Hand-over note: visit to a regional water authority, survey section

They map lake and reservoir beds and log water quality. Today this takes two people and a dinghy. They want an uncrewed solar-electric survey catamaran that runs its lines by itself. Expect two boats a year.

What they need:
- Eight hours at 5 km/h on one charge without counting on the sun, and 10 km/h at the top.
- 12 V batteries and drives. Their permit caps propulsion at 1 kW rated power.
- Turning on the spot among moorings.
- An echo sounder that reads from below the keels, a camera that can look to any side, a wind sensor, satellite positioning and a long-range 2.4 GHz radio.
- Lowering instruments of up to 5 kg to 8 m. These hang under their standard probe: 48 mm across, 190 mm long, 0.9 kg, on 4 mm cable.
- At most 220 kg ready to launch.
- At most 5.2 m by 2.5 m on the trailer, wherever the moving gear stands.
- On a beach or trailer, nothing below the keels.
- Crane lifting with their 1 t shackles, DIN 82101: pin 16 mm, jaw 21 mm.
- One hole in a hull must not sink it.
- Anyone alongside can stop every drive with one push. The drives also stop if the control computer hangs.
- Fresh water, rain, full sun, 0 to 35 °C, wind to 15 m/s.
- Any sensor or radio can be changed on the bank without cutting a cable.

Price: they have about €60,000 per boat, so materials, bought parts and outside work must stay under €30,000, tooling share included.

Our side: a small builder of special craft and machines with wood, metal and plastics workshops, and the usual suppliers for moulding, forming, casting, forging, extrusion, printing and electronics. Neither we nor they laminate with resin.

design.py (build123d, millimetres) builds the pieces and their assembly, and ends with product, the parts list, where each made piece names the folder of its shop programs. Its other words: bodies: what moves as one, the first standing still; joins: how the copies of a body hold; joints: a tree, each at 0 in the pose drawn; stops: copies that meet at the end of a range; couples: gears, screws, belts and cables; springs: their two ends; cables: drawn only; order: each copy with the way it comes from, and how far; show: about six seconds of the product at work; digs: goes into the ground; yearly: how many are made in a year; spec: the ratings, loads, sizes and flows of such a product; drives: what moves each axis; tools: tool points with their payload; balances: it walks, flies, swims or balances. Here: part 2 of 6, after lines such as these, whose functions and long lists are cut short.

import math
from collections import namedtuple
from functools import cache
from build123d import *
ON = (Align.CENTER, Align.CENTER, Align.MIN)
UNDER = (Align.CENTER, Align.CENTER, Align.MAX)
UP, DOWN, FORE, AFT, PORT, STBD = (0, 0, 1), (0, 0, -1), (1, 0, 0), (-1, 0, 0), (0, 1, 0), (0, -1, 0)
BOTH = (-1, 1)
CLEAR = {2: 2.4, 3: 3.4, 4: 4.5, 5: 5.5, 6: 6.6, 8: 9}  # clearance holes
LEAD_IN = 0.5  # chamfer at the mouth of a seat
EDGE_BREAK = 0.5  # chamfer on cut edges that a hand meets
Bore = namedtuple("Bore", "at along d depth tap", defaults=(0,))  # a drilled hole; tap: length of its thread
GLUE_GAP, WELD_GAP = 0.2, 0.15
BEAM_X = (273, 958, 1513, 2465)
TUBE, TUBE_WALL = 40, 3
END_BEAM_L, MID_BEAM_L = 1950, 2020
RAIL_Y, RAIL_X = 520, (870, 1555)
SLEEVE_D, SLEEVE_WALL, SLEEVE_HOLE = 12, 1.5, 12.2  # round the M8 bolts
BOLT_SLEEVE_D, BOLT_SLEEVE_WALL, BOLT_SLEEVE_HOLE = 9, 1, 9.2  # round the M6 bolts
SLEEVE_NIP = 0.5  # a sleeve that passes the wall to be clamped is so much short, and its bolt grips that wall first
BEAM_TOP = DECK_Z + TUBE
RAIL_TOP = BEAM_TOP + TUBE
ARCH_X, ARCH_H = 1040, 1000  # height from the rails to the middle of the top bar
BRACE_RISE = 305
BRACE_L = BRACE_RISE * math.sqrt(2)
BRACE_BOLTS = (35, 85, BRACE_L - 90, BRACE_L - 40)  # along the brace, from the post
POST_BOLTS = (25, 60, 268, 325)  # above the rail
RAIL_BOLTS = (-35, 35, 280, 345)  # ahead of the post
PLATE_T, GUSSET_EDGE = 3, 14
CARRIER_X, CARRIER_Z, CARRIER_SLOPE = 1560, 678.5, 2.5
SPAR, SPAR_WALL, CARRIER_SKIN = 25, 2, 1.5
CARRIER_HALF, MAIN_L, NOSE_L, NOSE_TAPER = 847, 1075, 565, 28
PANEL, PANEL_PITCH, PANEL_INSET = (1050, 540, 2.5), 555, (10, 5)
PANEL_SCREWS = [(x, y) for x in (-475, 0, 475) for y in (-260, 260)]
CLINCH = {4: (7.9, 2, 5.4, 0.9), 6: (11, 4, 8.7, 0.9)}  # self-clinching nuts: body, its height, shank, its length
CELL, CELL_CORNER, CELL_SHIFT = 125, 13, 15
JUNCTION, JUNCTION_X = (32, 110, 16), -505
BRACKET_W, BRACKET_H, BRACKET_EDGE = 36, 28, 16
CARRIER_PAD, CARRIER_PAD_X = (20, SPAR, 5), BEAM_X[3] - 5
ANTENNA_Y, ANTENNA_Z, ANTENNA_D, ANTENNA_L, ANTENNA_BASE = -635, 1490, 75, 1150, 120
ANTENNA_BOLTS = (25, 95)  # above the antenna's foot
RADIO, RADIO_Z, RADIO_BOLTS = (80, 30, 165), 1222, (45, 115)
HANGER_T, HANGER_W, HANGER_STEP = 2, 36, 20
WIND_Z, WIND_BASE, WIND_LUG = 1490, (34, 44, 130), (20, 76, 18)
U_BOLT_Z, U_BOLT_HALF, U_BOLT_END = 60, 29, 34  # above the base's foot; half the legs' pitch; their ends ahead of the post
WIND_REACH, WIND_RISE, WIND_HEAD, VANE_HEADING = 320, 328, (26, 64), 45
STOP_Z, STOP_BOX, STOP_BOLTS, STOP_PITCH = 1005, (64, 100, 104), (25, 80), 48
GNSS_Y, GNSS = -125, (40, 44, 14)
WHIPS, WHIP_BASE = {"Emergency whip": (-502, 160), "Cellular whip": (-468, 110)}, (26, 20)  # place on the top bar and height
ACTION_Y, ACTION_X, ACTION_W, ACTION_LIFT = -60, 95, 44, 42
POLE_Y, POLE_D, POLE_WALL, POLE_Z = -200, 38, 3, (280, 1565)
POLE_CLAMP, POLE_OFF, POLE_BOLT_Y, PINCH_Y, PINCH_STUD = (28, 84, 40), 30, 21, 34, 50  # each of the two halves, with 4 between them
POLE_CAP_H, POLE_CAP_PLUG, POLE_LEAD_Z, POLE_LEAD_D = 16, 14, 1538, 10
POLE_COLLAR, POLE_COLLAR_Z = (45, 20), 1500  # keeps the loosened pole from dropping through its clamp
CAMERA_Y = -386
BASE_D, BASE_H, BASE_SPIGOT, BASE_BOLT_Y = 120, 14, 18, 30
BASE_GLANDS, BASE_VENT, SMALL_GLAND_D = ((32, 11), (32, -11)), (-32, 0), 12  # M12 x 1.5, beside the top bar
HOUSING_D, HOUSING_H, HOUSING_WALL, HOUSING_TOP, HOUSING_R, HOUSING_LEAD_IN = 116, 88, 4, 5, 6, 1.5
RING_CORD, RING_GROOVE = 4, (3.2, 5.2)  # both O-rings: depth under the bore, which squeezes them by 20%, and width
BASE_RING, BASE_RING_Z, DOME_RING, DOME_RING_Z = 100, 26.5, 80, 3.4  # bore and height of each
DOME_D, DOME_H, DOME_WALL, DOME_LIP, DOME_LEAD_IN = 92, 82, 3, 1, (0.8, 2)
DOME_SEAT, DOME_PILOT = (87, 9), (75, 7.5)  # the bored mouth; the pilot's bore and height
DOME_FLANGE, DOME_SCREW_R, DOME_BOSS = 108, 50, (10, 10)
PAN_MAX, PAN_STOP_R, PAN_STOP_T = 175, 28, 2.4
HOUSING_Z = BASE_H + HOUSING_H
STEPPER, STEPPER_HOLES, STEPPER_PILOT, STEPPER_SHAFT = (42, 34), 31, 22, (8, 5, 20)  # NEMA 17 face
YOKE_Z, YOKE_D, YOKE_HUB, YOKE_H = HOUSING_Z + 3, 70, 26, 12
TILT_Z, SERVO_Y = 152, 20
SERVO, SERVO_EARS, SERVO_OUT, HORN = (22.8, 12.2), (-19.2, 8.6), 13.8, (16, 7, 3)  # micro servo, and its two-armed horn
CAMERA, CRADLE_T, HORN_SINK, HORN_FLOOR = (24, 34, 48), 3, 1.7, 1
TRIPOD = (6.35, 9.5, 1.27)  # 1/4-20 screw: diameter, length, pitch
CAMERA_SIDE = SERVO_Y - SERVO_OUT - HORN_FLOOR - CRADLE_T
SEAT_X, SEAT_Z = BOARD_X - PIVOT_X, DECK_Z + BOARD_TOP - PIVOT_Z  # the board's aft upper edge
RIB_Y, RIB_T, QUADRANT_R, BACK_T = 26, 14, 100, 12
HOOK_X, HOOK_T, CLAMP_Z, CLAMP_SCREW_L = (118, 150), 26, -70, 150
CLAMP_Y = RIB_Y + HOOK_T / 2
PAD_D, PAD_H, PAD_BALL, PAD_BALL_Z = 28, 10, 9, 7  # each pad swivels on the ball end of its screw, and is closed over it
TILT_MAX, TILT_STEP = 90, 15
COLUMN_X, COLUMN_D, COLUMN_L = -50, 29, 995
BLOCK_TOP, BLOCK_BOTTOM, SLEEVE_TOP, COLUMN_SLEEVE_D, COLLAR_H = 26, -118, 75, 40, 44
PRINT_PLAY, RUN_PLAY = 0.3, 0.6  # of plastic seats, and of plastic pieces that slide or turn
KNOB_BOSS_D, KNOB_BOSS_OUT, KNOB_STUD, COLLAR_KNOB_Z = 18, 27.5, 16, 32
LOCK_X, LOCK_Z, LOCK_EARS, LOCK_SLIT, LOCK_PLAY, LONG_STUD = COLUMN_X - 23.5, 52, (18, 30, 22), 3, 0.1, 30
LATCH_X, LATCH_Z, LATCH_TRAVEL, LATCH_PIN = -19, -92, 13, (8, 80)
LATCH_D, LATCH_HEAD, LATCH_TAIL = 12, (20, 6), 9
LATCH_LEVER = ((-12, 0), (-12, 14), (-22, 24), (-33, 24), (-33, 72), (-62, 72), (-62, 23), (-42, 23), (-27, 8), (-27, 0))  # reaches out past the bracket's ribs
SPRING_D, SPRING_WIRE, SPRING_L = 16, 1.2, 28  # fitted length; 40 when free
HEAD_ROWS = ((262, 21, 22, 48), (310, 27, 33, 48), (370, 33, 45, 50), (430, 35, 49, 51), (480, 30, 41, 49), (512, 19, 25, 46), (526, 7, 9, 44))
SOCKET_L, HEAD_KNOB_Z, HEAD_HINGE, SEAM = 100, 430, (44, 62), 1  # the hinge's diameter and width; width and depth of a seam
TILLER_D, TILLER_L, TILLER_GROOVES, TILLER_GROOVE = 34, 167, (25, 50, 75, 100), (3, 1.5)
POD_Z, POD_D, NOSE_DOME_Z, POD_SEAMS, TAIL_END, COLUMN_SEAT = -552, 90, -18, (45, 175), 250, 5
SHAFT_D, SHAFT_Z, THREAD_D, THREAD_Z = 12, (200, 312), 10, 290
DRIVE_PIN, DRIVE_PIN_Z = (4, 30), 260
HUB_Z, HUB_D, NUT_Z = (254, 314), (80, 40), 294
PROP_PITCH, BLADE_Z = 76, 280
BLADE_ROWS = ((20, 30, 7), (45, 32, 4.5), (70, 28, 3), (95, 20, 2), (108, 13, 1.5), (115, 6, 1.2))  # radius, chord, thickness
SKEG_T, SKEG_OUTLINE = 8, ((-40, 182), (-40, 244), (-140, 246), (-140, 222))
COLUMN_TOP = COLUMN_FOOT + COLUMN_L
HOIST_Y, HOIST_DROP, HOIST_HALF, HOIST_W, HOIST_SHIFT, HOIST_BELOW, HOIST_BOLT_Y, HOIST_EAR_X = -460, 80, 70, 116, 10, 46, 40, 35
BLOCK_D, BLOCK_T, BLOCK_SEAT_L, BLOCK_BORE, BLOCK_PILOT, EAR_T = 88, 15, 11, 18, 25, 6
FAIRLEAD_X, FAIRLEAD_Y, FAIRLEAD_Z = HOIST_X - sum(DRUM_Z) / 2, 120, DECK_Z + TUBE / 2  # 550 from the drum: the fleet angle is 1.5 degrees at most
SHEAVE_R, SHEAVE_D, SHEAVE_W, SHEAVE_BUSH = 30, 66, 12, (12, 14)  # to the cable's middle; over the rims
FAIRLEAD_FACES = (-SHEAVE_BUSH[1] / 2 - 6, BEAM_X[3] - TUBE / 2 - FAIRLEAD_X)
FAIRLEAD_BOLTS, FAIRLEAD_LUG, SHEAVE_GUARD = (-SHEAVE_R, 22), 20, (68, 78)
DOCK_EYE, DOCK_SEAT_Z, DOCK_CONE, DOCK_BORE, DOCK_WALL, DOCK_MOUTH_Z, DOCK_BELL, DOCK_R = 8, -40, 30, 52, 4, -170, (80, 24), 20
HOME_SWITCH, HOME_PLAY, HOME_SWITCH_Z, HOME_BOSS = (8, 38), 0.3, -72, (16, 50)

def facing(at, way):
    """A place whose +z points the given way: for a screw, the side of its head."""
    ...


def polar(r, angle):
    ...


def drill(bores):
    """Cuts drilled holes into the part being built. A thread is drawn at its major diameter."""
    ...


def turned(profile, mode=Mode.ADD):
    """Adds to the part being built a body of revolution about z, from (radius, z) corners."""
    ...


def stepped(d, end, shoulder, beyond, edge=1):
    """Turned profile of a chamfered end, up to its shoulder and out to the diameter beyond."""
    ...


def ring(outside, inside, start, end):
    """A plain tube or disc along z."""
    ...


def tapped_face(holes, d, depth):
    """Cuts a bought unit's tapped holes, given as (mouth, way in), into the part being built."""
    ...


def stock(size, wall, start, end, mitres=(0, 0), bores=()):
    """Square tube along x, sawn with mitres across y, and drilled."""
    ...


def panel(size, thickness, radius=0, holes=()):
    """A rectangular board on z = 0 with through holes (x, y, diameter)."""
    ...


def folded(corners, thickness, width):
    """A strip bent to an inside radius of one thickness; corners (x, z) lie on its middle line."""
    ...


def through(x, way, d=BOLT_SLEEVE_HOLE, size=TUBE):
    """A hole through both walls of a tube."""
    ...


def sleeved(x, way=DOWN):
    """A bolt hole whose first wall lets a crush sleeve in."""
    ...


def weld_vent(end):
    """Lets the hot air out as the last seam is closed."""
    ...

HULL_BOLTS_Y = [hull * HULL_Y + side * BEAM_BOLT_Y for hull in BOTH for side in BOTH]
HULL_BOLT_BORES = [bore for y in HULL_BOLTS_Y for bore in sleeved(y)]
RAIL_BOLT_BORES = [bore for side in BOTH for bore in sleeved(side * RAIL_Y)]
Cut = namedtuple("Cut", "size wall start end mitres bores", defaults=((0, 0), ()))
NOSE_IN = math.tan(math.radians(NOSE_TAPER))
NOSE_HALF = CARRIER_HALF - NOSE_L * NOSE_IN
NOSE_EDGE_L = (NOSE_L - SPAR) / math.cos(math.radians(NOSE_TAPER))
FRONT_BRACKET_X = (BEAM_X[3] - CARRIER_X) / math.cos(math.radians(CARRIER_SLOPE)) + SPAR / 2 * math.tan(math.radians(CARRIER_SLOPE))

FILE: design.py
CUTS = {  # the cutting list of all square tube
    "Stern beam": Cut(TUBE, TUBE_WALL, -END_BEAM_L / 2, END_BEAM_L / 2, bores=HULL_BOLT_BORES),
    "Arch beam": Cut(TUBE, TUBE_WALL, -MID_BEAM_L / 2, MID_BEAM_L / 2, bores=HULL_BOLT_BORES + RAIL_BOLT_BORES),
    "Middle beam": Cut(TUBE, TUBE_WALL, -MID_BEAM_L / 2, MID_BEAM_L / 2,
                       bores=HULL_BOLT_BORES + RAIL_BOLT_BORES + [through(POLE_Y + side * POLE_BOLT_Y, PORT) for side in BOTH]),
    "Front beam": Cut(TUBE, TUBE_WALL, -END_BEAM_L / 2, END_BEAM_L / 2,
                      bores=HULL_BOLT_BORES + [through(HOIST_Y + side * HOIST_BOLT_Y, DOWN) for side in BOTH] + [through(FAIRLEAD_Y + y, PORT) for y in FAIRLEAD_BOLTS]),
    "Rail": Cut(TUBE, TUBE_WALL, *RAIL_X, bores=[bore for x in BEAM_X[1:3] for bore in sleeved(x, UP)] + [through(ARCH_X + x, PORT) for x in RAIL_BOLTS]),
    "Starboard post": Cut(TUBE, TUBE_WALL, 0, ARCH_H, (0, -45), [through(z, PORT) for z in (
        *POST_BOLTS, *(ANTENNA_Z + z - RAIL_TOP for z in ANTENNA_BOLTS), *(STOP_Z + z - RAIL_TOP for z in STOP_BOLTS))]),
    "Port post": Cut(TUBE, TUBE_WALL, 0, ARCH_H, (0, -45), [through(z, PORT) for z in (*POST_BOLTS, *(STOP_Z + z - RAIL_TOP for z in STOP_BOLTS))]),
    "Top bar": Cut(TUBE, TUBE_WALL, -RAIL_Y, RAIL_Y, (45, -45), [through(CAMERA_Y + side * BASE_BOLT_Y, PORT) for side in BOTH]),
    "Brace": Cut(TUBE, TUBE_WALL, 0, BRACE_L, (-45, 45), [through(s, UP) for s in BRACE_BOLTS]),
    "Rear spar": Cut(SPAR, SPAR_WALL, -CARRIER_HALF, CARRIER_HALF, bores=[through(side * RAIL_Y, PORT, size=SPAR) for side in BOTH]),
    "Middle spar": Cut(SPAR, SPAR_WALL, -CARRIER_HALF, CARRIER_HALF),
    "Nose spar": Cut(SPAR, SPAR_WALL, -NOSE_HALF - SPAR / 2 * NOSE_IN, NOSE_HALF + SPAR / 2 * NOSE_IN, (-NOSE_TAPER, NOSE_TAPER)),
    "Side stringer": Cut(SPAR, SPAR_WALL, SPAR, MAIN_L - SPAR, bores=[through(FRONT_BRACKET_X, PORT, size=SPAR)]),
    "Inner stringer": Cut(SPAR, SPAR_WALL, SPAR, MAIN_L - SPAR, bores=weld_vent(MAIN_L - SPAR)),
    "Nose stringer": Cut(SPAR, SPAR_WALL, 0, NOSE_L - SPAR, bores=weld_vent(NOSE_L - SPAR)),
    "Nose edge": Cut(SPAR, SPAR_WALL, 0, NOSE_EDGE_L, (-NOSE_TAPER, -NOSE_TAPER), weld_vent(NOSE_EDGE_L)),
}


@cache
def make_tube(name):
    return stock(*CUTS[name])


@cache
def make_open_tube(name):
    """A beam, rail or spar: its ends stay open, so their edges are broken inside and out."""
    sawn = make_tube(name)
    with BuildPart() as tube:
        add(sawn)
        faces = tube.faces().sort_by(Axis.X)
        chamfer(faces[0].edges() + faces[-1].edges(), EDGE_BREAK)
    return tube.part


def sleeve_length(tubes):
    return tubes * (TUBE - TUBE_WALL) - (tubes - 1) * SLEEVE_NIP


@cache
def make_crush_sleeve(tubes):
    """Stands on a beam's lower wall, and ends under the washer or just under a rail's upper wall."""
    return ring(SLEEVE_D, SLEEVE_D - 2 * SLEEVE_WALL, 0, sleeve_length(tubes))


@cache
def make_bolt_sleeve(size):
    """A little shorter than its tube is wide, so that the bolt grips the walls but can't crush them."""
    return ring(BOLT_SLEEVE_D, BOLT_SLEEVE_D - 2 * BOLT_SLEEVE_WALL, SLEEVE_NIP - size, 0)


def brace_point(s):
    return TUBE / 2 + s / math.sqrt(2), BRACE_RISE - s / math.sqrt(2)


GUSSET_HOLES = {  # ahead of the post and above the rail, in the order in which they lie round the plate
    "Knee gusset": [(0, POST_BOLTS[2]), brace_point(BRACE_BOLTS[1]), brace_point(BRACE_BOLTS[0]), (0, POST_BOLTS[3])],
    "Post gusset": [(RAIL_BOLTS[0], -TUBE / 2), (RAIL_BOLTS[1], -TUBE / 2), (0, POST_BOLTS[0]), (0, POST_BOLTS[1])],
    "Brace gusset": [(RAIL_BOLTS[2], -TUBE / 2), (RAIL_BOLTS[3], -TUBE / 2), brace_point(BRACE_BOLTS[3]), brace_point(BRACE_BOLTS[2])],
}


@cache
def make_gusset(name):
    holes = GUSSET_HOLES[name]
    with BuildPart() as gusset:
        with BuildSketch():
            Polygon(holes[0], holes[1], holes[3], align=None)
            offset(amount=GUSSET_EDGE)
            with Locations(*holes):
                Circle(CLEAR[6] / 2, mode=Mode.SUBTRACT)
        extrude(amount=PLATE_T, dir=UP)
    return gusset.part


# ======== Panel carrier ========

CARRIER = Pos(CARRIER_X, 0, CARRIER_Z) * Rot(0, CARRIER_SLOPE, 0)
PANELS = [*(Pos(PANEL_INSET[0] + PANEL[0] / 2, y, CARRIER_SKIN) for y in (-PANEL_PITCH, 0, PANEL_PITCH)),
          Pos(MAIN_L + PANEL_INSET[1] + PANEL[1] / 2, 0, CARRIER_SKIN) * Rot(0, 0, 90)]


def carrier_skin(outline, panels):
    with BuildPart() as skin:
        with BuildSketch():
            Polygon(*outline, align=None)
            with Locations(*[tuple((at * Pos(x, y)).position)[:2] for at in panels for x, y in PANEL_SCREWS]):
                Circle(CLINCH[4][2] / 2, mode=Mode.SUBTRACT)
        extrude(amount=CARRIER_SKIN, dir=UP)
        chamfer(skin.faces().sort_by(Axis.Z)[-1].outer_wire().edges(), EDGE_BREAK)  # the lower edge lies in the bond
    return skin.part


@cache
def make_main_skin():
    return carrier_skin([(0, -CARRIER_HALF), (MAIN_L, -CARRIER_HALF), (MAIN_L, CARRIER_HALF), (0, CARRIER_HALF)], PANELS[:3])


@cache
def make_nose_skin():
    return carrier_skin([(MAIN_L, -CARRIER_HALF), (MAIN_L + NOSE_L, -NOSE_HALF), (MAIN_L + NOSE_L, NOSE_HALF), (MAIN_L, CARRIER_HALF)], PANELS[3:])


REAR_BRACKET_BOLT = (CARRIER * Pos(0, 0, -SPAR / 2)).position
FRONT_BRACKET_BOLT = (CARRIER * Pos(FRONT_BRACKET_X, 0, -SPAR / 2)).position
BRACKETS = {  # from the foot's bolt to the carrier's face, height of the carrier's bolt, lean of that face
    "Rear bracket": (REAR_BRACKET_BOLT.X - BEAM_X[2], REAR_BRACKET_BOLT.Z - RAIL_TOP, CARRIER_SLOPE),
    "Front bracket": (HULL_BOLTS_Y[-1] - CARRIER_HALF, FRONT_BRACKET_BOLT.Z - BEAM_TOP, 0),
}


def bracket_corners(name):
    reach, height, lean = BRACKETS[name]
    x = lambda z: reach + (z - height) * math.tan(math.radians(lean)) - PLATE_T / 2 / math.cos(math.radians(lean))
    return [(-BRACKET_EDGE, PLATE_T / 2), (x(PLATE_T / 2), PLATE_T / 2), (x(BRACKET_H), BRACKET_H)]


def bracket_bores(name):
    reach, height, lean = BRACKETS[name]
    along, down = polar(1, lean)
    return [Bore((0, 0, PLATE_T), DOWN, CLEAR[8], PLATE_T + 1), Bore((reach, 0, height), (-along, 0, down), CLEAR[6], PLATE_T + 1)]


@cache
def make_carrier_bracket(name):
    strip = folded(bracket_corners(name), PLATE_T, BRACKET_W)
    with BuildPart() as bracket:
        add(strip)
        drill(bracket_bores(name))
    return bracket.part


@cache
def make_carrier_pad():
    """Bonded to the front beam, where it carries an inner stringer."""
    return panel(CARRIER_PAD[:2], CARRIER_PAD[2], 2)


@cache
def make_solar_laminate():
    return panel(PANEL[:2], PANEL[2], 8, [(*at, CLEAR[4]) for at in PANEL_SCREWS])


@cache
def make_solar_cells():
    """Thirty-two wafers with cropped corners."""
    with BuildPart() as cells:
        with BuildSketch(Plane.XY.offset(PANEL[2])):
            with Locations((CELL_SHIFT, 0)):
                Rectangle(8 * CELL, 4 * CELL)
                with GridLocations(CELL, CELL, 9, 5):
                    RegularPolygon(CELL_CORNER, 4, mode=Mode.SUBTRACT)
        extrude(amount=0.5)
    return cells.part


@cache
def make_junction_box():
    with BuildPart() as box:
        with Locations((JUNCTION_X, 0, PANEL[2])):
            Box(*JUNCTION, align=ON)
        fillet(box.edges().filter_by(Axis.Z), 10)
        fillet(box.edges().group_by(Axis.Z)[-1], 4)
    return box.part


# ======== Drives: the outside of a bought trolling motor ========

def knob_boss(z):
    """Adds a boss on the aft side of the column, with the hole for a knob's stud."""
    with Locations(facing((COLUMN_X, 0, z), AFT)):
        Cylinder(KNOB_BOSS_D / 2, KNOB_BOSS_OUT, align=ON)
        Cylinder(3, KNOB_BOSS_OUT, align=ON, mode=Mode.SUBTRACT)


@cache
def make_clamp_bracket():
    """Hooks over the motor board; its two ribs are the notched quadrants of the tilt."""
    top, back = BLOCK_TOP + 4, SEAT_X - BACK_T
    aft, low = (-math.sqrt(QUADRANT_R ** 2 - top ** 2), top), (back, -math.sqrt(QUADRANT_R ** 2 - back ** 2))
    with BuildPart() as bracket:
        with BuildSketch(Plane.XZ.offset(RIB_Y)):
            with BuildLine():
                ThreePointArc(aft, polar(QUADRANT_R, 225), low)
                Polyline(low, (back, top), aft)
            make_face()
            for angle in range(0, TILT_MAX + 1, TILT_STEP):
                with Locations(Rot(0, 0, -angle) * Pos(LATCH_X, LATCH_Z - LATCH_TRAVEL / 2)):
                    SlotCenterToCenter(LATCH_TRAVEL, LATCH_PIN[0] + RUN_PLAY, rotation=90, mode=Mode.SUBTRACT)
            Circle(4, mode=Mode.SUBTRACT)
        extrude(amount=RIB_T, dir=STBD)
        with BuildSketch(Plane.XZ.offset(RIB_Y + RIB_T)):  # sunk field on the outside of the rib
            with BuildLine():
                Polyline((-20, 16), (-20, -14), (4, -20), (4, -78))
                RadiusArc((4, -78), (-76, 16), 78)
                Line((-76, 16), (-20, 16))
            make_face()
        extrude(amount=4, dir=PORT, mode=Mode.SUBTRACT)
        with BuildSketch(Plane.XZ.offset(RIB_Y)) as hook:
            Polygon(low, (SEAT_X, low[1]), (SEAT_X, SEAT_Z), (HOOK_X[0], SEAT_Z), (HOOK_X[0], CLAMP_Z), (HOOK_X[1], CLAMP_Z), (HOOK_X[1], 20), (SEAT_X, top), (back, top), align=None)
            fillet(hook.vertices().group_by(Axis.X)[-1].sort_by(Axis.Y)[-1], 36)
            fillet(hook.vertices().filter_by_position(Axis.X, HOOK_X[0] - 1, HOOK_X[0] + 1).sort_by(Axis.Y)[-1], 10)
        extrude(amount=HOOK_T, dir=STBD)
        with Locations(facing((HOOK_X[0], -CLAMP_Y, CLAMP_Z), FORE)):
            Cylinder(18, HOOK_X[1] - HOOK_X[0], align=ON)
            Cylinder(5, HOOK_X[1] - HOOK_X[0], align=ON, mode=Mode.SUBTRACT)
        mirror(about=Plane.XZ)
        with Locations((back, 0, SEAT_Z - 2)):
            Box(BACK_T, 2 * (RIB_Y + HOOK_T), 112, align=(Align.MIN, Align.CENTER, Align.MAX))
    return bracket.part


@cache
def make_clamp_pad():
    with BuildPart() as pad:
        turned([(0, PAD_H), (8, PAD_H), (PAD_D / 2, 3), (PAD_D / 2, 0), (0, 0)])
        with Locations((0, 0, PAD_BALL_Z)):
            Sphere(PAD_BALL / 2, mode=Mode.SUBTRACT)
    return pad.part


@cache
def make_clamp_screw():
    """M10 with a ball end at z = 0 and a folding handle, which stands along x."""
    with BuildPart() as screw:
        Sphere(PAD_BALL / 2)
        turned([(0, 0), (2.75, 0), (2.75, 6), (5, 8), (5, CLAMP_SCREW_L + 14), (0, CLAMP_SCREW_L + 14)])
        with BuildSketch(Plane.XY.offset(CLAMP_SCREW_L + 2)):
            with Locations((26, 0)):
                SlotCenterToCenter(52, 20)
            with Locations((50, 0)):
                Circle(5, mode=Mode.SUBTRACT)
        extrude(amount=10)
    return screw.part


@cache
def make_tilt_block():
    """Its upper sleeve is a slit clamp, which locks the column against swivelling."""
    half, thrust = RIB_Y - RUN_PLAY, SEAT_X - BACK_T
    with BuildPart() as block:
        with BuildSketch(Plane.XZ):  # web, with the stops for the lowered and the raised column
            Polygon((COLUMN_X, BLOCK_BOTTOM), (thrust, BLOCK_BOTTOM), (thrust, -95), (-6, -70), (-6, -20), (12, 0), (2 - SEAT_Z, 18), (2 - SEAT_Z, BLOCK_TOP),
                    (COLUMN_X, BLOCK_TOP), align=None)
        extrude(amount=13, both=True)
        with Locations(facing((0, -half, 0), PORT)):
            Cylinder(14, 2 * half, align=ON)
        with Locations((LATCH_X, 0, LATCH_Z - LATCH_TRAVEL / 2)):
            Box(26, 2 * half, LATCH_TRAVEL + 24)
        with Locations((COLUMN_X, 0, BLOCK_BOTTOM)):
            Cylinder(COLUMN_SLEEVE_D / 2, SLEEVE_TOP - BLOCK_BOTTOM, align=ON)
            Cylinder(COLUMN_SLEEVE_D / 2 + 4, BLOCK_TOP - BLOCK_BOTTOM, align=ON)
        with Locations((LOCK_X, 0, LOCK_Z)):
            Box(*LOCK_EARS)
        with Locations(facing((LOCK_X, LOCK_EARS[1] / 2, LOCK_Z), PORT)):
            Cylinder(3, LOCK_EARS[1], align=UNDER, mode=Mode.SUBTRACT)
        with Locations(facing((LOCK_X, 0, LOCK_Z), STBD)):
            Cylinder(CLEAR[6] / 2, LOCK_EARS[1], align=ON, mode=Mode.SUBTRACT)
        with Locations((COLUMN_X, 0, BLOCK_TOP)):  # the slit, and the cut that frees both jaws
            Box(COLUMN_SLEEVE_D, LOCK_SLIT, SLEEVE_TOP - BLOCK_TOP, align=(Align.MAX, Align.CENTER, Align.MIN), mode=Mode.SUBTRACT)
            Box(COLUMN_SLEEVE_D, COLUMN_SLEEVE_D + 2, 2, align=(Align.MAX, Align.CENTER, Align.MIN), mode=Mode.SUBTRACT)
        with Locations((COLUMN_X, 0, SLEEVE_TOP)):
            CounterSinkHole((COLUMN_D + LOCK_PLAY) / 2, COLUMN_D / 2 + 1, counter_sink_angle=90)
        with Locations((COLUMN_X, 0, BLOCK_TOP + 2)):  # below the jaws the column runs free
            Cylinder((COLUMN_D + RUN_PLAY) / 2, BLOCK_TOP + 2 - BLOCK_BOTTOM, align=UNDER, mode=Mode.SUBTRACT)
        with Locations((LATCH_X, 0, BLOCK_TOP)):
            Hole((LATCH_D + RUN_PLAY) / 2)
        with BuildSketch(Plane.XZ):
            Circle(4 + RUN_PLAY / 2)
            with Locations((LATCH_X, LATCH_Z - LATCH_TRAVEL / 2)):
                SlotCenterToCenter(LATCH_TRAVEL - RUN_PLAY, LATCH_PIN[0] + RUN_PLAY, rotation=90)
        extrude(amount=RIB_Y, both=True, mode=Mode.SUBTRACT)
    return block.part


@cache
def make_latch_rod():
    """With its cross pin, and a thumb lever that stays outside the bracket at every tilt."""
    neck = BLOCK_TOP + SPRING_L
    with BuildPart() as rod:
        with BuildSketch(Plane.XY.offset(neck)):
            Polygon(*LATCH_LEVER, align=None)
            with Locations((LATCH_X, 0)):
                Circle(LATCH_HEAD[0] / 2)
        extrude(amount=LATCH_HEAD[1], dir=UP)
        fillet(rod.edges().filter_by(Axis.Z).group_by(Axis.Y)[-1], 10)
        with Locations((LATCH_X, 0, neck)):
            Cylinder(LATCH_D / 2, neck - LATCH_Z + LATCH_TAIL, align=UNDER)
        with Locations(facing((LATCH_X, 0, LATCH_Z), PORT)):
            Cylinder(LATCH_PIN[0] / 2, LATCH_PIN[1])
    return rod.part


@cache
def make_latch_spring():
    return ring(SPRING_D, SPRING_D - 2 * SPRING_WIRE, 0, SPRING_L)


@cache
def make_depth_collar():
    with BuildPart() as collar:
        with Locations((COLUMN_X, 0, 0)):
            Cylinder(COLUMN_SLEEVE_D / 2 + 3, COLLAR_H, align=ON)
        chamfer(collar.edges().filter_by(GeomType.CIRCLE), 2)
        knob_boss(COLLAR_KNOB_Z)
        with Locations((COLUMN_X, 0, COLLAR_H)):
            CounterSinkHole(COLUMN_D / 2, COLUMN_D / 2 + 1, counter_sink_angle=90)
    return collar.part


@cache
def make_column():
    return ring(COLUMN_D, 0, 0, COLUMN_L)


def head_body(inset):
    rows = [(z + inset * ((k == 0) - (k == len(HEAD_ROWS) - 1)), *row) for k, (z, *row) in enumerate(HEAD_ROWS)]
    return Solid.make_loft([Wire.make_ellipse(wide - inset, deep - inset, Plane((COLUMN_X + ahead, 0, z), x_dir=PORT, z_dir=UP)) for z, deep, wide, ahead in rows])


TILLER_X, TILLER_Z = COLUMN_X + HEAD_ROWS[0][3], HEAD_ROWS[0][0]
SOCKET_TOP = COLUMN_TOP + 8


@cache
def make_motor_head():
    outside, core = head_body(0), head_body(SEAM)
    with BuildPart() as head:
        add(outside)
        with Locations((TILLER_X - 2, 0, TILLER_Z)):  # seam between the two covers
            Box(SEAM, 2 * HEAD_HINGE[1], 2 * TILLER_Z, align=ON, mode=Mode.SUBTRACT)
        add(core)
        with Locations((COLUMN_X, 0, SOCKET_TOP)):
            Cylinder(COLUMN_SLEEVE_D / 2 + 1, SOCKET_L, align=UNDER)
            with Locations((18, 0, -6)):
                Box(36, 26, SOCKET_L - 30, align=UNDER)
        with Locations(facing((COLUMN_X + 12, 0, HEAD_KNOB_Z), PORT)):  # knuckle of the hinge, and the ends of its bolt
            Cylinder(HEAD_HINGE[0] / 2, HEAD_HINGE[1])
            Cylinder(7, HEAD_HINGE[1] + 8)
        knob_boss(HEAD_KNOB_Z)
        with Locations((COLUMN_X, 0, COLUMN_TOP)):
            Cylinder(COLUMN_D / 2, SOCKET_L, align=UNDER, mode=Mode.SUBTRACT)
    return head.part


@cache
def make_tiller():
    with BuildPart() as tiller:
        turned([(0, -TILLER_L), *stepped(TILLER_D, -TILLER_L, 0, 0, 3)])
        add([ring(TILLER_D + 1, TILLER_D - 2 * TILLER_GROOVE[1], z - TILLER_L, z - TILLER_L + TILLER_GROOVE[0]) for z in TILLER_GROOVES], mode=Mode.SUBTRACT)
    return tiller.part


@cache
def make_pod():
    """The sealed motor: nose, tube and tail with its skeg."""
    with BuildPart() as pod:
        with Locations((0, 0, NOSE_DOME_Z)):
            Sphere(POD_D / 2, arc_size1=-90, arc_size2=0, align=UNDER)
        turned([(0, TAIL_END), *stepped(POD_D, TAIL_END, NOSE_DOME_Z, 0, 3)])
        add([ring(POD_D + 1, POD_D - 2 * SEAM, z, z + SEAM) for z in POD_SEAMS], mode=Mode.SUBTRACT)
        with BuildSketch(Plane.XZ) as skeg:
            Polygon(*SKEG_OUTLINE, align=None)
            fillet(skeg.vertices().group_by(Axis.X)[0], 6)
        extrude(amount=SKEG_T / 2, both=True)
        with Locations(facing((COLUMN_SEAT, 0, 0), FORE)):
            Cylinder(COLUMN_D / 2, POD_D / 2, align=ON, mode=Mode.SUBTRACT)
        with Locations((0, 0, TAIL_END)):
            Hole(SHAFT_D / 2 + 0.05, TAIL_END - SHAFT_Z[0])
    return pod.part


@cache
def make_propeller_shaft():
    """The armature's end, with the drive pin."""
    with BuildPart() as shaft:
        turned([(0, SHAFT_Z[1]), *stepped(THREAD_D, SHAFT_Z[1], THREAD_Z, SHAFT_D), (SHAFT_D / 2, SHAFT_Z[0]), (0, SHAFT_Z[0])])
        with Locations(facing((0, 0, DRIVE_PIN_Z), PORT)):
            Cylinder(DRIVE_PIN[0] / 2, DRIVE_PIN[1])
    return shaft.part


def blade_section(radius, chord, thickness):
    """A flat face and an arched back, set at the angle of the pitch."""
    along = polar(1, math.degrees(math.atan2(PROP_PITCH, 2 * math.pi * radius)))
    ends = (-chord / 2, 0), (chord / 2, 0)
    return Plane((radius, 0, BLADE_Z), x_dir=(0, *along), z_dir=FORE) * Wire([Edge.make_line(*ends), Edge.make_three_point_arc(ends[1], (0, -thickness), ends[0])])


@cache
def make_propeller():
    """Two blades of constant pitch."""
    front, end = HUB_Z
    blade = Solid.make_loft([blade_section(*row) for row in BLADE_ROWS])
    with BuildPart() as propeller:
        with BuildSketch(Plane.XZ):
            with BuildLine():
                Polyline((HUB_D[1] / 2, end), (0, end), (0, front), (HUB_D[0] / 2, front))
                RadiusArc((HUB_D[0] / 2, front), (HUB_D[1] / 2, end), -120)
            make_face()
        revolve(axis=Axis.Z)
        with PolarLocations(0, 2):
            add(blade)
        with Locations((0, 0, end)):
            CounterBoreHole(SHAFT_D / 2, 14, end - NUT_Z)
        with Locations((0, 0, DRIVE_PIN_Z + DRIVE_PIN[0] / 2)):
            Box(DRIVE_PIN[0], DRIVE_PIN[1] + 2, 20, align=UNDER, mode=Mode.SUBTRACT)
    return propeller.part


# ======== Steerable camera ========

INSERT_L, INSERT_HOLE = {3: 6, 6: 12.7}, 8  # heat-set inserts; the hole of the M6
BASE_SPIGOT_R = HOUSING_D / 2 - HOUSING_WALL - RUN_PLAY / 2
BASE_SCREW_ANGLES, BASE_SCREW_Z, BASE_WELL_D, BASE_FLOOR = (60, 180, 300), BASE_H + 4.5, 84, 22
BASE_BORES = [*(Bore((0, side * BASE_BOLT_Y, 0), UP, 6, BASE_H + 4, tap=BASE_H + 2) for side in BOTH),
              *(Bore((*at, 0), UP, SMALL_GLAND_D, BASE_FLOOR + 1, tap=12) for at in (*BASE_GLANDS, BASE_VENT)),
              *(Bore((*polar(BASE_SPIGOT_R, a), BASE_SCREW_Z), (*polar(-1, a), 0), 3, 9, tap=7.5) for a in BASE_SCREW_ANGLES)]
BASE_TOP = BASE_H + BASE_SPIGOT
BASE_ENDS = stepped(BASE_D, 0, BASE_H, 0, 4)[:2], [*stepped(2 * BASE_SPIGOT_R, BASE_TOP, BASE_H, BASE_D - 2 * EDGE_BREAK), (BASE_D / 2, BASE_H - EDGE_BREAK)]
BASE_GROOVE = HOUSING_D - 2 * HOUSING_WALL - 2 * RING_GROOVE[0], [BASE_RING_Z + side * RING_GROOVE[1] / 2 for side in BOTH]  # root and flanks
DOME_SCREWS = [polar(DOME_SCREW_R, a) for a in BASE_SCREW_ANGLES]


@cache
def make_camera_base():
    """The O-ring lies above the housing's screws, and every screw hole is blind."""
    with BuildPart() as base:
        turned([(0, 0), *BASE_ENDS[0], *BASE_ENDS[1][::-1], (0, BASE_TOP)])
        add(ring(BASE_D, BASE_GROOVE[0], *BASE_GROOVE[1]), mode=Mode.SUBTRACT)
        with Locations((0, 0, BASE_TOP)):
            Hole(BASE_WELL_D / 2, BASE_TOP - BASE_FLOOR)
        drill(BASE_BORES)
    return base.part


STEPPER_SCREWS = [(i * STEPPER_HOLES / 2, j * STEPPER_HOLES / 2) for i in BOTH for j in BOTH]
STEPPER_Z = HOUSING_Z - HOUSING_TOP


@cache
def make_camera_housing():
    with BuildPart() as housing:
        with Locations((0, 0, BASE_H)):
            Cylinder(HOUSING_D / 2, HOUSING_H, align=ON)
        fillet(housing.edges().group_by(Axis.Z)[-1], HOUSING_R)
        with Locations((0, 0, BASE_H)):
            Cylinder(HOUSING_D / 2 - HOUSING_WALL, HOUSING_H - HOUSING_TOP, align=ON, mode=Mode.SUBTRACT)
        chamfer(housing.faces().sort_by(Axis.Z)[0].inner_wires()[0].edges(), HOUSING_LEAD_IN)
        with Locations(*[(*at, HOUSING_Z - HOUSING_TOP) for at in DOME_SCREWS]):  # blind seats for the inserts of the dome's screws
            Cylinder(DOME_BOSS[0] / 2, DOME_BOSS[1] - HOUSING_TOP, align=UNDER)
        with Locations(*[(*at, HOUSING_Z) for at in DOME_SCREWS]):
            Hole(2, INSERT_L[3] + 1)
        add(ring(DOME_SEAT[0] - RUN_PLAY, DOME_PILOT[0], HOUSING_Z, HOUSING_Z + DOME_PILOT[1]))  # pilot for the dome, with its O-ring groove
        add(ring(DOME_D, DOME_SEAT[0] - 2 * RING_GROOVE[0], *(HOUSING_Z + DOME_RING_Z + side * RING_GROOVE[1] / 2 for side in BOTH)), mode=Mode.SUBTRACT)
        chamfer(housing.faces().sort_by(Axis.Z)[-1].outer_wire().edges(), LEAD_IN)
        with Locations((0, PAN_STOP_R, HOUSING_Z)):  # the stepper finds its zero against this stop, which also keeps the cables from winding up
            Box(PAN_STOP_T, DOME_PILOT[0] / 2 + 1 - PAN_STOP_R, 9, align=(Align.CENTER, Align.MIN, Align.MIN))
        with Locations((0, 0, HOUSING_Z)):
            Hole((STEPPER_PILOT + PRINT_PLAY) / 2)
            with Locations(*STEPPER_SCREWS):
                Hole(CLEAR[3] / 2)
        drill([Bore((*polar(HOUSING_D / 2 + 1, a), BASE_SCREW_Z), (*polar(-1, a), 0), CLEAR[3], HOUSING_WALL + 2) for a in BASE_SCREW_ANGLES])
    return housing.part


DOME_MOUTH = [(DOME_SEAT[0] / 2 + DOME_LEAD_IN[0], 0), (DOME_SEAT[0] / 2, DOME_LEAD_IN[1]), (DOME_SEAT[0] / 2, DOME_SEAT[1]), (DOME_D / 2 - DOME_WALL, DOME_SEAT[1] + 1)]


@cache
def make_dome():
    """Its mouth is bored true for the O-ring, whatever the tube's own bore, and a chamfer leads it over."""
    with BuildPart() as dome:
        turned([*DOME_MOUTH, (DOME_D / 2 - DOME_WALL, DOME_H), (DOME_D / 2, DOME_H), (DOME_D / 2, 0)])
    return dome.part


@cache
def make_dome_lid():
    return ring(DOME_D + 2 * DOME_LIP, 0, 0, DOME_WALL)


@cache
def make_dome_flange():
    """Cemented round the dome's foot and screwed to the housing, outside the seal."""
    with BuildPart() as flange:
        with BuildSketch():
            Circle(DOME_FLANGE / 2)
            Circle((DOME_D + 2 * GLUE_GAP) / 2, mode=Mode.SUBTRACT)
            with Locations(*DOME_SCREWS):
                Circle(CLEAR[3] / 2, mode=Mode.SUBTRACT)
        extrude(amount=DOME_WALL)
    return flange.part


STEPPER_FLAT, STEPPER_TAP = 3.5, 4.5


@cache
def make_pan_stator():
    """Face on z = 0."""
    with BuildPart() as stator:
        Box(STEPPER[0], STEPPER[0], STEPPER[1], align=UNDER)
        chamfer(stator.edges().filter_by(Axis.Z), 4)
        Cylinder(STEPPER_PILOT / 2, 2, align=ON)
        Hole(STEPPER_SHAFT[0] / 2 + 0.05, STEPPER[1])
        tapped_face([((*at, 0), DOWN) for at in STEPPER_SCREWS], 3, STEPPER_TAP)
    return stator.part


@cache
def make_pan_shaft():
    with BuildPart() as shaft:
        add(ring(STEPPER_SHAFT[0], STEPPER_SHAFT[1], -STEPPER[1], STEPPER_SHAFT[2]))
        with Locations((-STEPPER_FLAT, 0, 4)):
            Box(2, STEPPER_SHAFT[0], STEPPER_SHAFT[2], align=(Align.MAX, Align.CENTER, Align.MIN), mode=Mode.SUBTRACT)
    return shaft.part


YOKE_SCREW_Z, YOKE_WALL = YOKE_Z + 6.5, 5


@cache
def make_camera_yoke():
    """A turntable on the stepper's shaft, with an upright that carries the tilt servo."""
    top = YOKE_Z + YOKE_H
    with BuildPart() as yoke:
        turned([(0, YOKE_Z), (YOKE_HUB / 2, YOKE_Z), (YOKE_HUB / 2, top - 3), (YOKE_D / 2, top - 3), (YOKE_D / 2, top), (0, top)])
        with Locations((0, -PAN_STOP_R, YOKE_Z)):  # lug for the stop
            Box(PAN_STOP_T, YOKE_D / 2 - 0.5 - PAN_STOP_R, YOKE_H - 1, align=(Align.CENTER, Align.MAX, Align.MIN))
        with BuildSketch(Plane.XZ.offset(-SERVO_Y)) as upright:
            with Locations((0, top)):
                Rectangle(30, TILT_Z + 20 - top, align=(Align.CENTER, Align.MIN))
            fillet(upright.vertices().group_by(Axis.Y)[-1], 10)
            with Locations((0, TILT_Z + sum(SERVO_EARS) / 2)):
                Rectangle(SERVO[1] + 0.5, SERVO[0] + 0.5, mode=Mode.SUBTRACT)
            with Locations(*[(0, TILT_Z + z) for z in SERVO_EARS]):
                Circle(0.8, mode=Mode.SUBTRACT)
        extrude(amount=YOKE_WALL, dir=PORT)
        with Locations((0, 0, top)):
            Hole(STEPPER_SHAFT[0] / 2 + 0.1)
        with Locations(facing((-YOKE_HUB / 2, 0, YOKE_SCREW_Z), FORE)):
            Cylinder(1.6, YOKE_HUB / 2, align=ON, mode=Mode.SUBTRACT)
            Cylinder(2, INSERT_L[3] + 1, align=ON, mode=Mode.SUBTRACT)
    return yoke.part


@cache
def make_servo_case():
    """Ears on z = 0, output on the z axis."""
    with BuildPart() as case:
        with Locations((sum(SERVO_EARS) / 2, 0, 0)):
            with Locations((0, 0, -15.9)):
                Box(*SERVO, 22.7, align=ON)
            Box(32.3, SERVO[1], 2.5, align=ON)
        Cylinder(5.8, SERVO_OUT - 3, align=ON)
        with Locations((0, 0, SERVO_OUT - 3)):
            Hole(2.45, 2)
        with Locations(*[(x, 0, 2.5) for x in SERVO_EARS]):
            Hole(1.15)
    return case.part


@cache
def make_servo_output():
    return ring(4.8, 2, SERVO_OUT - 5, SERVO_OUT)

@cache
def make_servo_horn():
    """Its socket is splined like the servo's output; the teeth are left off"""
    with BuildPart() as horn:
        with BuildSketch(Plane.XY.offset(SERVO_OUT + HORN_FLOOR)):
            SlotOverall(*HORN[:2])
            Circle(CLEAR[2] / 2, mode=Mode.SUBTRACT)
        extrude(amount=-HORN[2])
        with Locations((0, 0, SERVO_OUT)):
            Cylinder(2.4, HORN[2], align=UNDER, mode=Mode.SUBTRACT)
    return horn.part


CRADLE_BACK = -CAMERA[0] / 2


@cache
def make_camera_cradle():
    """Origin on the tilt axis. The servo's horn lies within a rim on its side, and the horn screw clamps both to the output."""
    with BuildPart() as cradle:
        with Locations((CRADLE_BACK - CRADLE_T, CAMERA_SIDE, 0)):
            Box(CAMERA[0], CRADLE_T, 20, align=(Align.MIN, Align.MIN, Align.CENTER))
            Box(CRADLE_T, CAMERA[1] - 6, 20, align=(Align.MIN, Align.MAX, Align.CENTER))
        with BuildSketch(Plane.XZ.offset(-CAMERA_SIDE - CRADLE_T)):
            SlotOverall(20, HORN[1] + 4, rotation=90)
            SlotOverall(HORN[0] + PRINT_PLAY, HORN[1] + PRINT_PLAY, rotation=90, mode=Mode.SUBTRACT)
        extrude(amount=-2)
        drill([Bore((CRADLE_BACK - CRADLE_T, CAMERA_SIDE - CAMERA[1] / 2, 0), FORE, CLEAR[6], CRADLE_T + 1)])
        with Locations(facing((0, CAMERA_SIDE, 0), STBD)):
            CounterBoreHole(CLEAR[2] / 2, 2.2, HORN_SINK, 5)
    return cradle.part


CAMERA_SCREW = [((CRADLE_BACK, 0, 0), FORE)]


@cache
def make_camera():
    with BuildPart() as camera:
        Box(*CAMERA)
        fillet(camera.edges().filter_by(Axis.X), 6)
        with Locations(facing((CAMERA[0] / 2, 0, 8), FORE)):
            Hole(7, 3)
        tapped_face(CAMERA_SCREW, TRIPOD[0], 8)
    return camera.part


@cache
def make_camera_lens():
    with BuildPart() as lens:
        with Locations(facing((CAMERA[0] / 2 - 3, 0, 8), FORE)):
            Cylinder(7, 4, align=ON)
        fillet(lens.edges().group_by(Axis.X)[-1], 1)
    return lens.part


# ======== Other equipment on the arch ========

ANTENNA_LUG_Y = -RAIL_Y - TUBE / 2 - HANGER_T - ANTENNA_Y
ANTENNA_TAPS = [((0, ANTENNA_LUG_Y, z), STBD) for z in ANTENNA_BOLTS]


@cache
def make_antenna_radome():
    with BuildPart() as radome:
        add(ring(ANTENNA_D, 0, ANTENNA_BASE, ANTENNA_L))
        fillet(radome.edges().group_by(Axis.Z)[-1], 8)
    return radome.part


@cache
def make_antenna_foot():
    with BuildPart() as foot:
        Cylinder(ANTENNA_D / 2 + 3, ANTENNA_BASE, align=ON)
        Box(TUBE + 4, ANTENNA_LUG_Y, ANTENNA_BASE, align=(Align.CENTER, Align.MIN, Align.MIN))
        with GridLocations(30, 0, 2, 1):  # coaxial sockets
            Cylinder(4, 12, align=UNDER)
        tapped_face(ANTENNA_TAPS, 6, 16)
    return foot.part


HANGER_OUT = ANTENNA_LUG_Y + HANGER_T - RADIO[1] / 2  # from the post's face to the radio's back
HANGER_CORNERS = [(HANGER_T / 2, ANTENNA_BASE), (HANGER_T / 2, -HANGER_STEP), (HANGER_OUT - HANGER_T / 2, -HANGER_STEP - HANGER_OUT + HANGER_T),
                  (HANGER_OUT - HANGER_T / 2, RADIO_Z - ANTENNA_Z + 25)]
HANGER_BORES = [*(Bore((0, 0, z), FORE, CLEAR[6], HANGER_T + 1) for z in ANTENNA_BOLTS),
                *(Bore((HANGER_OUT, 0, RADIO_Z - ANTENNA_Z + z), AFT, CLEAR[4], HANGER_T + 1) for z in RADIO_BOLTS)]
RADIO_TAPS = [((0, RADIO[1] / 2, z), STBD) for z in RADIO_BOLTS]


@cache
def make_radio_hanger():
    strip = folded(HANGER_CORNERS, HANGER_T, HANGER_W)
    with BuildPart() as hanger:
        add(strip)
        chamfer((hanger.faces().filter_by(Axis.Y) + hanger.faces().filter_by(Axis.Z)).edges(), EDGE_BREAK)
        drill(HANGER_BORES)
    return hanger.part


@cache
def make_radio():
    with BuildPart() as radio:
        Box(*RADIO, align=ON)
        fillet(radio.edges().filter_by(Axis.Z), 10)
        with Locations(*[(side * 15, 0, RADIO[2]) for side in BOTH]):  # coaxial sockets
            Cylinder(4, 12, align=ON)
        tapped_face(RADIO_TAPS, 4, 10)
    return radio.part


WIND_FOOT, WIND_TOP = WIND_RISE - WIND_HEAD[1] / 2, WIND_RISE + WIND_HEAD[1] / 2


@cache
def make_wind_arm():
    """Base, bent arm and sensor head; origin on the post's face."""
    x = WIND_BASE[0] / 2
    with BuildPart() as arm:
        Box(*WIND_BASE, align=(Align.MIN, Align.CENTER, Align.MIN))
        fillet(arm.edges().filter_by(Axis.Z).group_by(Axis.X)[-1], 12)
        with BuildLine(Plane.XZ) as path:
            FilletPolyline((x - 8, WIND_BASE[2] - 30), (x + 165, WIND_RISE), (WIND_REACH, WIND_RISE), radius=100)
        with BuildSketch(Plane(path.wire() @ 0, z_dir=path.wire() % 0)):
            Circle(6)
        sweep(path=path.wire())
        with Locations((WIND_REACH, 0, WIND_RISE)):
            Cylinder(WIND_HEAD[0] / 2, WIND_HEAD[1])
        tapped_face([((WIND_REACH, 0, WIND_FOOT), UP), ((WIND_REACH, 0, WIND_TOP), DOWN)], 6.1, 15)  # seats of the two spindles
        with Locations((0, 0, U_BOLT_Z)):
            Box(*WIND_LUG, align=(Align.MIN, Align.CENTER, Align.CENTER))
        drill([Bore((0, side * U_BOLT_HALF, U_BOLT_Z), FORE, CLEAR[6], WIND_LUG[0] + 1) for side in BOTH])
    return arm.part


@cache
def make_u_bolt():
    """M6, square; origin on the post's fore face."""
    back = -TUBE - 3
    with BuildPart() as bolt:
        with BuildLine() as path:
            FilletPolyline((U_BOLT_END, -U_BOLT_HALF), (back, -U_BOLT_HALF), (back, U_BOLT_HALF), (U_BOLT_END, U_BOLT_HALF), radius=8)
        with BuildSketch(Plane(path.wire() @ 0, z_dir=path.wire() % 0)):
            Circle(3)
        sweep(path=path.wire())
    return bolt.part


@cache
def make_wind_vane():
    with BuildPart() as vane:
        turned([(0, -15), (3, -15), (3, 1), (WIND_HEAD[0] / 2, 1), (WIND_HEAD[0] / 2 - 2, 22), (0, 24)])
        with Locations(facing((-62, 0, 16), FORE)):
            Cone(2, 6, 24, align=ON)
            with Locations((0, 0, 24)):
                Cylinder(5, 75, align=ON)
        with BuildSketch(Plane.XZ):
            Polygon((25, 12), (104, 10), (140, 76), (112, 76), (62, 28), (25, 19), align=None)
        extrude(amount=1.5, both=True)
    return vane.part


@cache
def make_wind_cups():
    with BuildPart() as cup:
        with Locations(facing((50, 0, -20), PORT)):
            Sphere(20, arc_size1=0, align=ON)
            Sphere(18.5, arc_size1=0, align=ON, mode=Mode.SUBTRACT)
        with Locations((8, 0.5, -20)):
            Box(23, 4, 6, align=(Align.MIN, Align.MIN, Align.CENTER))
    with BuildPart() as cups:
        turned([(0, 15), (3, 15), (3, -1), (WIND_HEAD[0] / 2, -1), (WIND_HEAD[0] / 2, -26), (0, -30)])
        with PolarLocations(0, 3):
            add(cup.part)
    return cups.part


STOP_TAPS = [((0, 0, z), PORT) for z in STOP_BOLTS]


@cache
def make_stop_box():
    with BuildPart() as box:
        Box(*STOP_BOX, align=(Align.CENTER, Align.MIN, Align.MIN))
        fillet(box.edges().filter_by(Axis.Y), 14)
        tapped_face(STOP_TAPS, 6, 18)
    return box.part


@cache
def make_stop_button():
    with BuildPart() as button:
        turned([(0, 0), (12, 0), (12, 14), (20, 16), (20, 23), (12, 28), (0, 29)])
    return button.part


@cache
def make_pilot_lamp():
    with BuildPart() as lamp:
        turned([(0, 0), (14.5, 0), (14.5, 8), (12, 9), (12, 15), (8, 18), (0, 19)])
    return lamp.part


@cache
def make_whip(height):
    radius, base = WHIP_BASE[0] / 2, WHIP_BASE[1]
    with BuildPart() as whip:
        turned([(0, 0), (radius, 0), (radius, base / 2), (5, base), (4, 2 * base), (2, 2 * base + 4), (2, height - 1), (0, height)])
    return whip.part


@cache
def make_satellite_antenna():
    with BuildPart() as antenna:
        Box(*GNSS, align=ON)
        fillet(antenna.edges().filter_by(Axis.Z), 8)
        fillet(antenna.edges().group_by(Axis.Z)[-1], 4)
    return antenna.part


JAW_Z, JAW_T, STEM_D = -TUBE - 4, 16, 22


@cache
def make_action_clamp():
    """Slides on the top bar from ahead and is screwed tight from below; origin on top of the bar."""
    back = TUBE / 2 + PRINT_PLAY
    with BuildPart() as clamp:
        with BuildSketch(Plane.XZ) as side:
            Polygon((-24, 0), (back, 0), (back, JAW_Z), (-18, JAW_Z), (-18, JAW_Z - JAW_T), (40, JAW_Z - JAW_T - 8), (62, -42), (128, -36), (134, -6), (160, 0), (160, 14),
                    (-24, 14), align=None)
            fillet(side.vertices().filter_by(lambda v: abs(v.X - back) > 1), 5)
        extrude(amount=ACTION_W / 2, both=True)
        with Locations((ACTION_X, 0, 14)):
            Cylinder(STEM_D / 2, ACTION_LIFT - 14, align=ON)
        with Locations((ACTION_X, 0, ACTION_LIFT)):
            Hole(CLEAR[6] / 2)
        with Locations((ACTION_X, 0, -3)):
            Cylinder(6, TUBE, align=UNDER, mode=Mode.SUBTRACT)
        with Locations((0, 0, JAW_Z)):
            Cylinder(3.2, 2 * JAW_T, align=UNDER, mode=Mode.SUBTRACT)
            Cylinder(INSERT_HOLE / 2, INSERT_L[6] + 1, align=UNDER, mode=Mode.SUBTRACT)
    return clamp.part


ACTION_TAPS = [((0, 0, 0), UP)]


@cache
def make_action_camera():
    with BuildPart() as camera:
        with Locations((0, 0, 8)):
            Box(36, 68, 48, align=ON)
        fillet(camera.edges(), 6)
        Cylinder(STEM_D / 2, 10, align=ON)
        with Locations(facing((16, 14, 38), FORE)):
            Cylinder(13, 10, align=ON)
        tapped_face(ACTION_TAPS, 6, 12)
    return camera.part


POLE_L = POLE_Z[1] - POLE_Z[0]
POLE_BORES = [Bore((-POLE_D / 2, 0, POLE_LEAD_Z - POLE_Z[0]), FORE, POLE_LEAD_D, POLE_D / 2)]  # for the sounder's lead, above all that passes the clamp


@cache
def make_sounder_pole():
    with BuildPart() as pole:
        add(ring(POLE_D, POLE_D - 2 * POLE_WALL, 0, POLE_L))
        drill(POLE_BORES)
    return pole.part


POLE_PLUG_R = POLE_D / 2 - POLE_WALL - 0.1
POLE_CAP_ENDS = stepped(2 * POLE_PLUG_R, -POLE_CAP_PLUG, 0, POLE_D), stepped(POLE_D, POLE_CAP_H, 0, 0, 3)[:2]


@cache
def make_pole_cap():
    with BuildPart() as cap:
        turned([(0, -POLE_CAP_PLUG), *POLE_CAP_ENDS[0], *POLE_CAP_ENDS[1][::-1], (0, POLE_CAP_H)])
    return cap.part


POLE_COLLAR_BORE = POLE_D + 0.2


@cache
def make_pole_collar():
    return ring(POLE_COLLAR[0], POLE_COLLAR_BORE, 0, POLE_COLLAR[1])


POLE_SEAT_D = POLE_D + 0.6  # takes stock tube that strays by 0.3, with its coat
POLE_SEAT_X = (POLE_D - POLE_SEAT_D) / 2
PINCH_SPOTS = [(POLE_OFF - POLE_CLAMP[0], side * PINCH_Y, POLE_CLAMP[2] / 2) for side in BOTH]
CLAMP_BORES = {"Pole clamp": [*(Bore((POLE_OFF, side * POLE_BOLT_Y, POLE_CLAMP[2] / 2), AFT, 6, 20, tap=17) for side in BOTH),
                              *(Bore(at, FORE, 6, POLE_CLAMP[0] + 4, tap=POLE_CLAMP[0] + 2) for at in PINCH_SPOTS)],
               "Pole jaw": [Bore(at, FORE, CLEAR[6], POLE_CLAMP[0] + 1) for at in PINCH_SPOTS]}


@cache
def make_clamp_half(name):
    """The half on the beam, or the loose jaw that two knobs draw against the pole, whose axis is z."""
    with BuildPart() as half:
        with Locations((POLE_OFF, 0, 0)):
            Box(*POLE_CLAMP, align=(Align.MAX, Align.CENTER, Align.MIN))
        with Locations((POLE_SEAT_X, 0, 0)):
            Cylinder(POLE_SEAT_D / 2, POLE_CLAMP[2], align=ON, mode=Mode.SUBTRACT)
        drill(CLAMP_BORES[name])
    return half.part


@cache
def make_echo_sounder():
    with BuildPart() as sounder:
        turned([(0, -50), (28, -50), (32, -46), (32, -20), (POLE_D / 2 + 4, 0), (POLE_PLUG_R, 0), (POLE_PLUG_R, 30), (0, 30)])
    return sounder.part


# ======== Hoist ========

HOIST_CORNERS = [(side * (HOIST_HALF + PLATE_T / 2), z) for side, z in ((-1, -HOIST_BELOW), (-1, HOIST_DROP - PLATE_T / 2), (1, HOIST_DROP - PLATE_T / 2), (1, -HOIST_BELOW))]
HOIST_BORES = [Bore((HOIST_SHIFT, side * HOIST_BOLT_Y, HOIST_DROP), DOWN, CLINCH[6][2], PLATE_T + 1) for side in BOTH]
HOIST_LINE_BORES = [Bore((side * (HOIST_HALF + PLATE_T), y, 0), (-side, 0, 0), d, PLATE_T + 1)
                    for side, ear in zip(BOTH, (CLINCH[6][2], CLEAR[6])) for y, d in ((0, BLOCK_PILOT), (-HOIST_EAR_X, ear), (HOIST_EAR_X, ear))]


@cache
def make_hoist_bracket():
    """A U with x forward. The holes that locate the two bearing blocks are drilled in line after bending."""
    strip = folded(HOIST_CORNERS, PLATE_T, HOIST_W)
    with BuildPart() as bracket:
        add(strip)
        drill(HOIST_BORES + HOIST_LINE_BORES)
    return bracket.part


def seat_z(d):
    """The height at which the dock's cone has this diameter."""
    return DOCK_SEAT_Z - (d - DOCK_EYE) / 2 / math.tan(math.radians(DOCK_CONE))


@cache
def make_fairlead():
    """Cheeks and guard of the sheave, and under them the dock: a bell leads the probe into a tube, where its stopper seats in a cone round the one eye."""
    inside, outside, throat = DOCK_BORE / 2, DOCK_BORE / 2 + DOCK_WALL, DOCK_MOUTH_Z + DOCK_BELL[1]
    with BuildPart() as fairlead:
        with BuildSketch(Plane.YZ.offset(FAIRLEAD_FACES[0])):
            with Locations((FAIRLEAD_BOLTS[0], 0)):
                Circle(SHEAVE_GUARD[1] / 2)
            with Locations((FAIRLEAD_BOLTS[1], 0)):
                Circle(FAIRLEAD_LUG / 2)
            Polygon((-SHEAVE_R, -SHEAVE_R), (-FAIRLEAD_LUG, seat_z(DOCK_BORE)), (FAIRLEAD_LUG, seat_z(DOCK_BORE)), (FAIRLEAD_BOLTS[1], FAIRLEAD_LUG / 2), (0, FAIRLEAD_LUG), align=None)
            with Locations(*[(y, 0) for y in FAIRLEAD_BOLTS]):
                Circle(CLEAR[6] / 2, mode=Mode.SUBTRACT)
        extrude(amount=FAIRLEAD_FACES[1] - FAIRLEAD_FACES[0], dir=FORE)
        turned([(0, DOCK_SEAT_Z), (DOCK_EYE + DOCK_WALL, DOCK_SEAT_Z), (outside, HOME_SWITCH_Z + DOCK_WALL), (outside, throat), (DOCK_BELL[0] / 2 + DOCK_WALL, DOCK_MOUTH_Z + 2),
                (DOCK_BELL[0] / 2 + DOCK_WALL, DOCK_MOUTH_Z), (0, DOCK_MOUTH_Z)])
        with Locations(facing((0, 0, HOME_SWITCH_Z), STBD)):
            Cylinder(HOME_BOSS[0] / 2, HOME_BOSS[1], align=ON)
        with BuildSketch(Plane.XZ) as dock:
            Polygon((0, 0), (0, DOCK_MOUTH_Z), (DOCK_BELL[0] / 2, DOCK_MOUTH_Z), (inside, throat), (inside, seat_z(DOCK_BORE)), (DOCK_EYE / 2, DOCK_SEAT_Z), (DOCK_EYE / 2, 0), align=None)
            fillet(dock.vertices().filter_by(lambda v: abs(v.Y - throat) < 1), DOCK_R)
        revolve(axis=Axis.Z, mode=Mode.SUBTRACT)
        with BuildSketch(Plane.YZ):  # the sheave's room, open toward the drum: the guard ends square over and under the axle
            with Locations((FAIRLEAD_BOLTS[0], 0)):
                Circle(SHEAVE_GUARD[0] / 2)
                Rectangle(SHEAVE_GUARD[1], SHEAVE_GUARD[1] + 2, align=(Align.MAX, Align.CENTER))
        extrude(amount=SHEAVE_BUSH[1] / 2, both=True, mode=Mode.SUBTRACT)
        drill([Bore((0, -HOME_BOSS[1], HOME_SWITCH_Z), PORT, HOME_SWITCH[0] + HOME_PLAY, HOME_BOSS[1] - DOCK_BORE / 4)])
    return fairlead.part
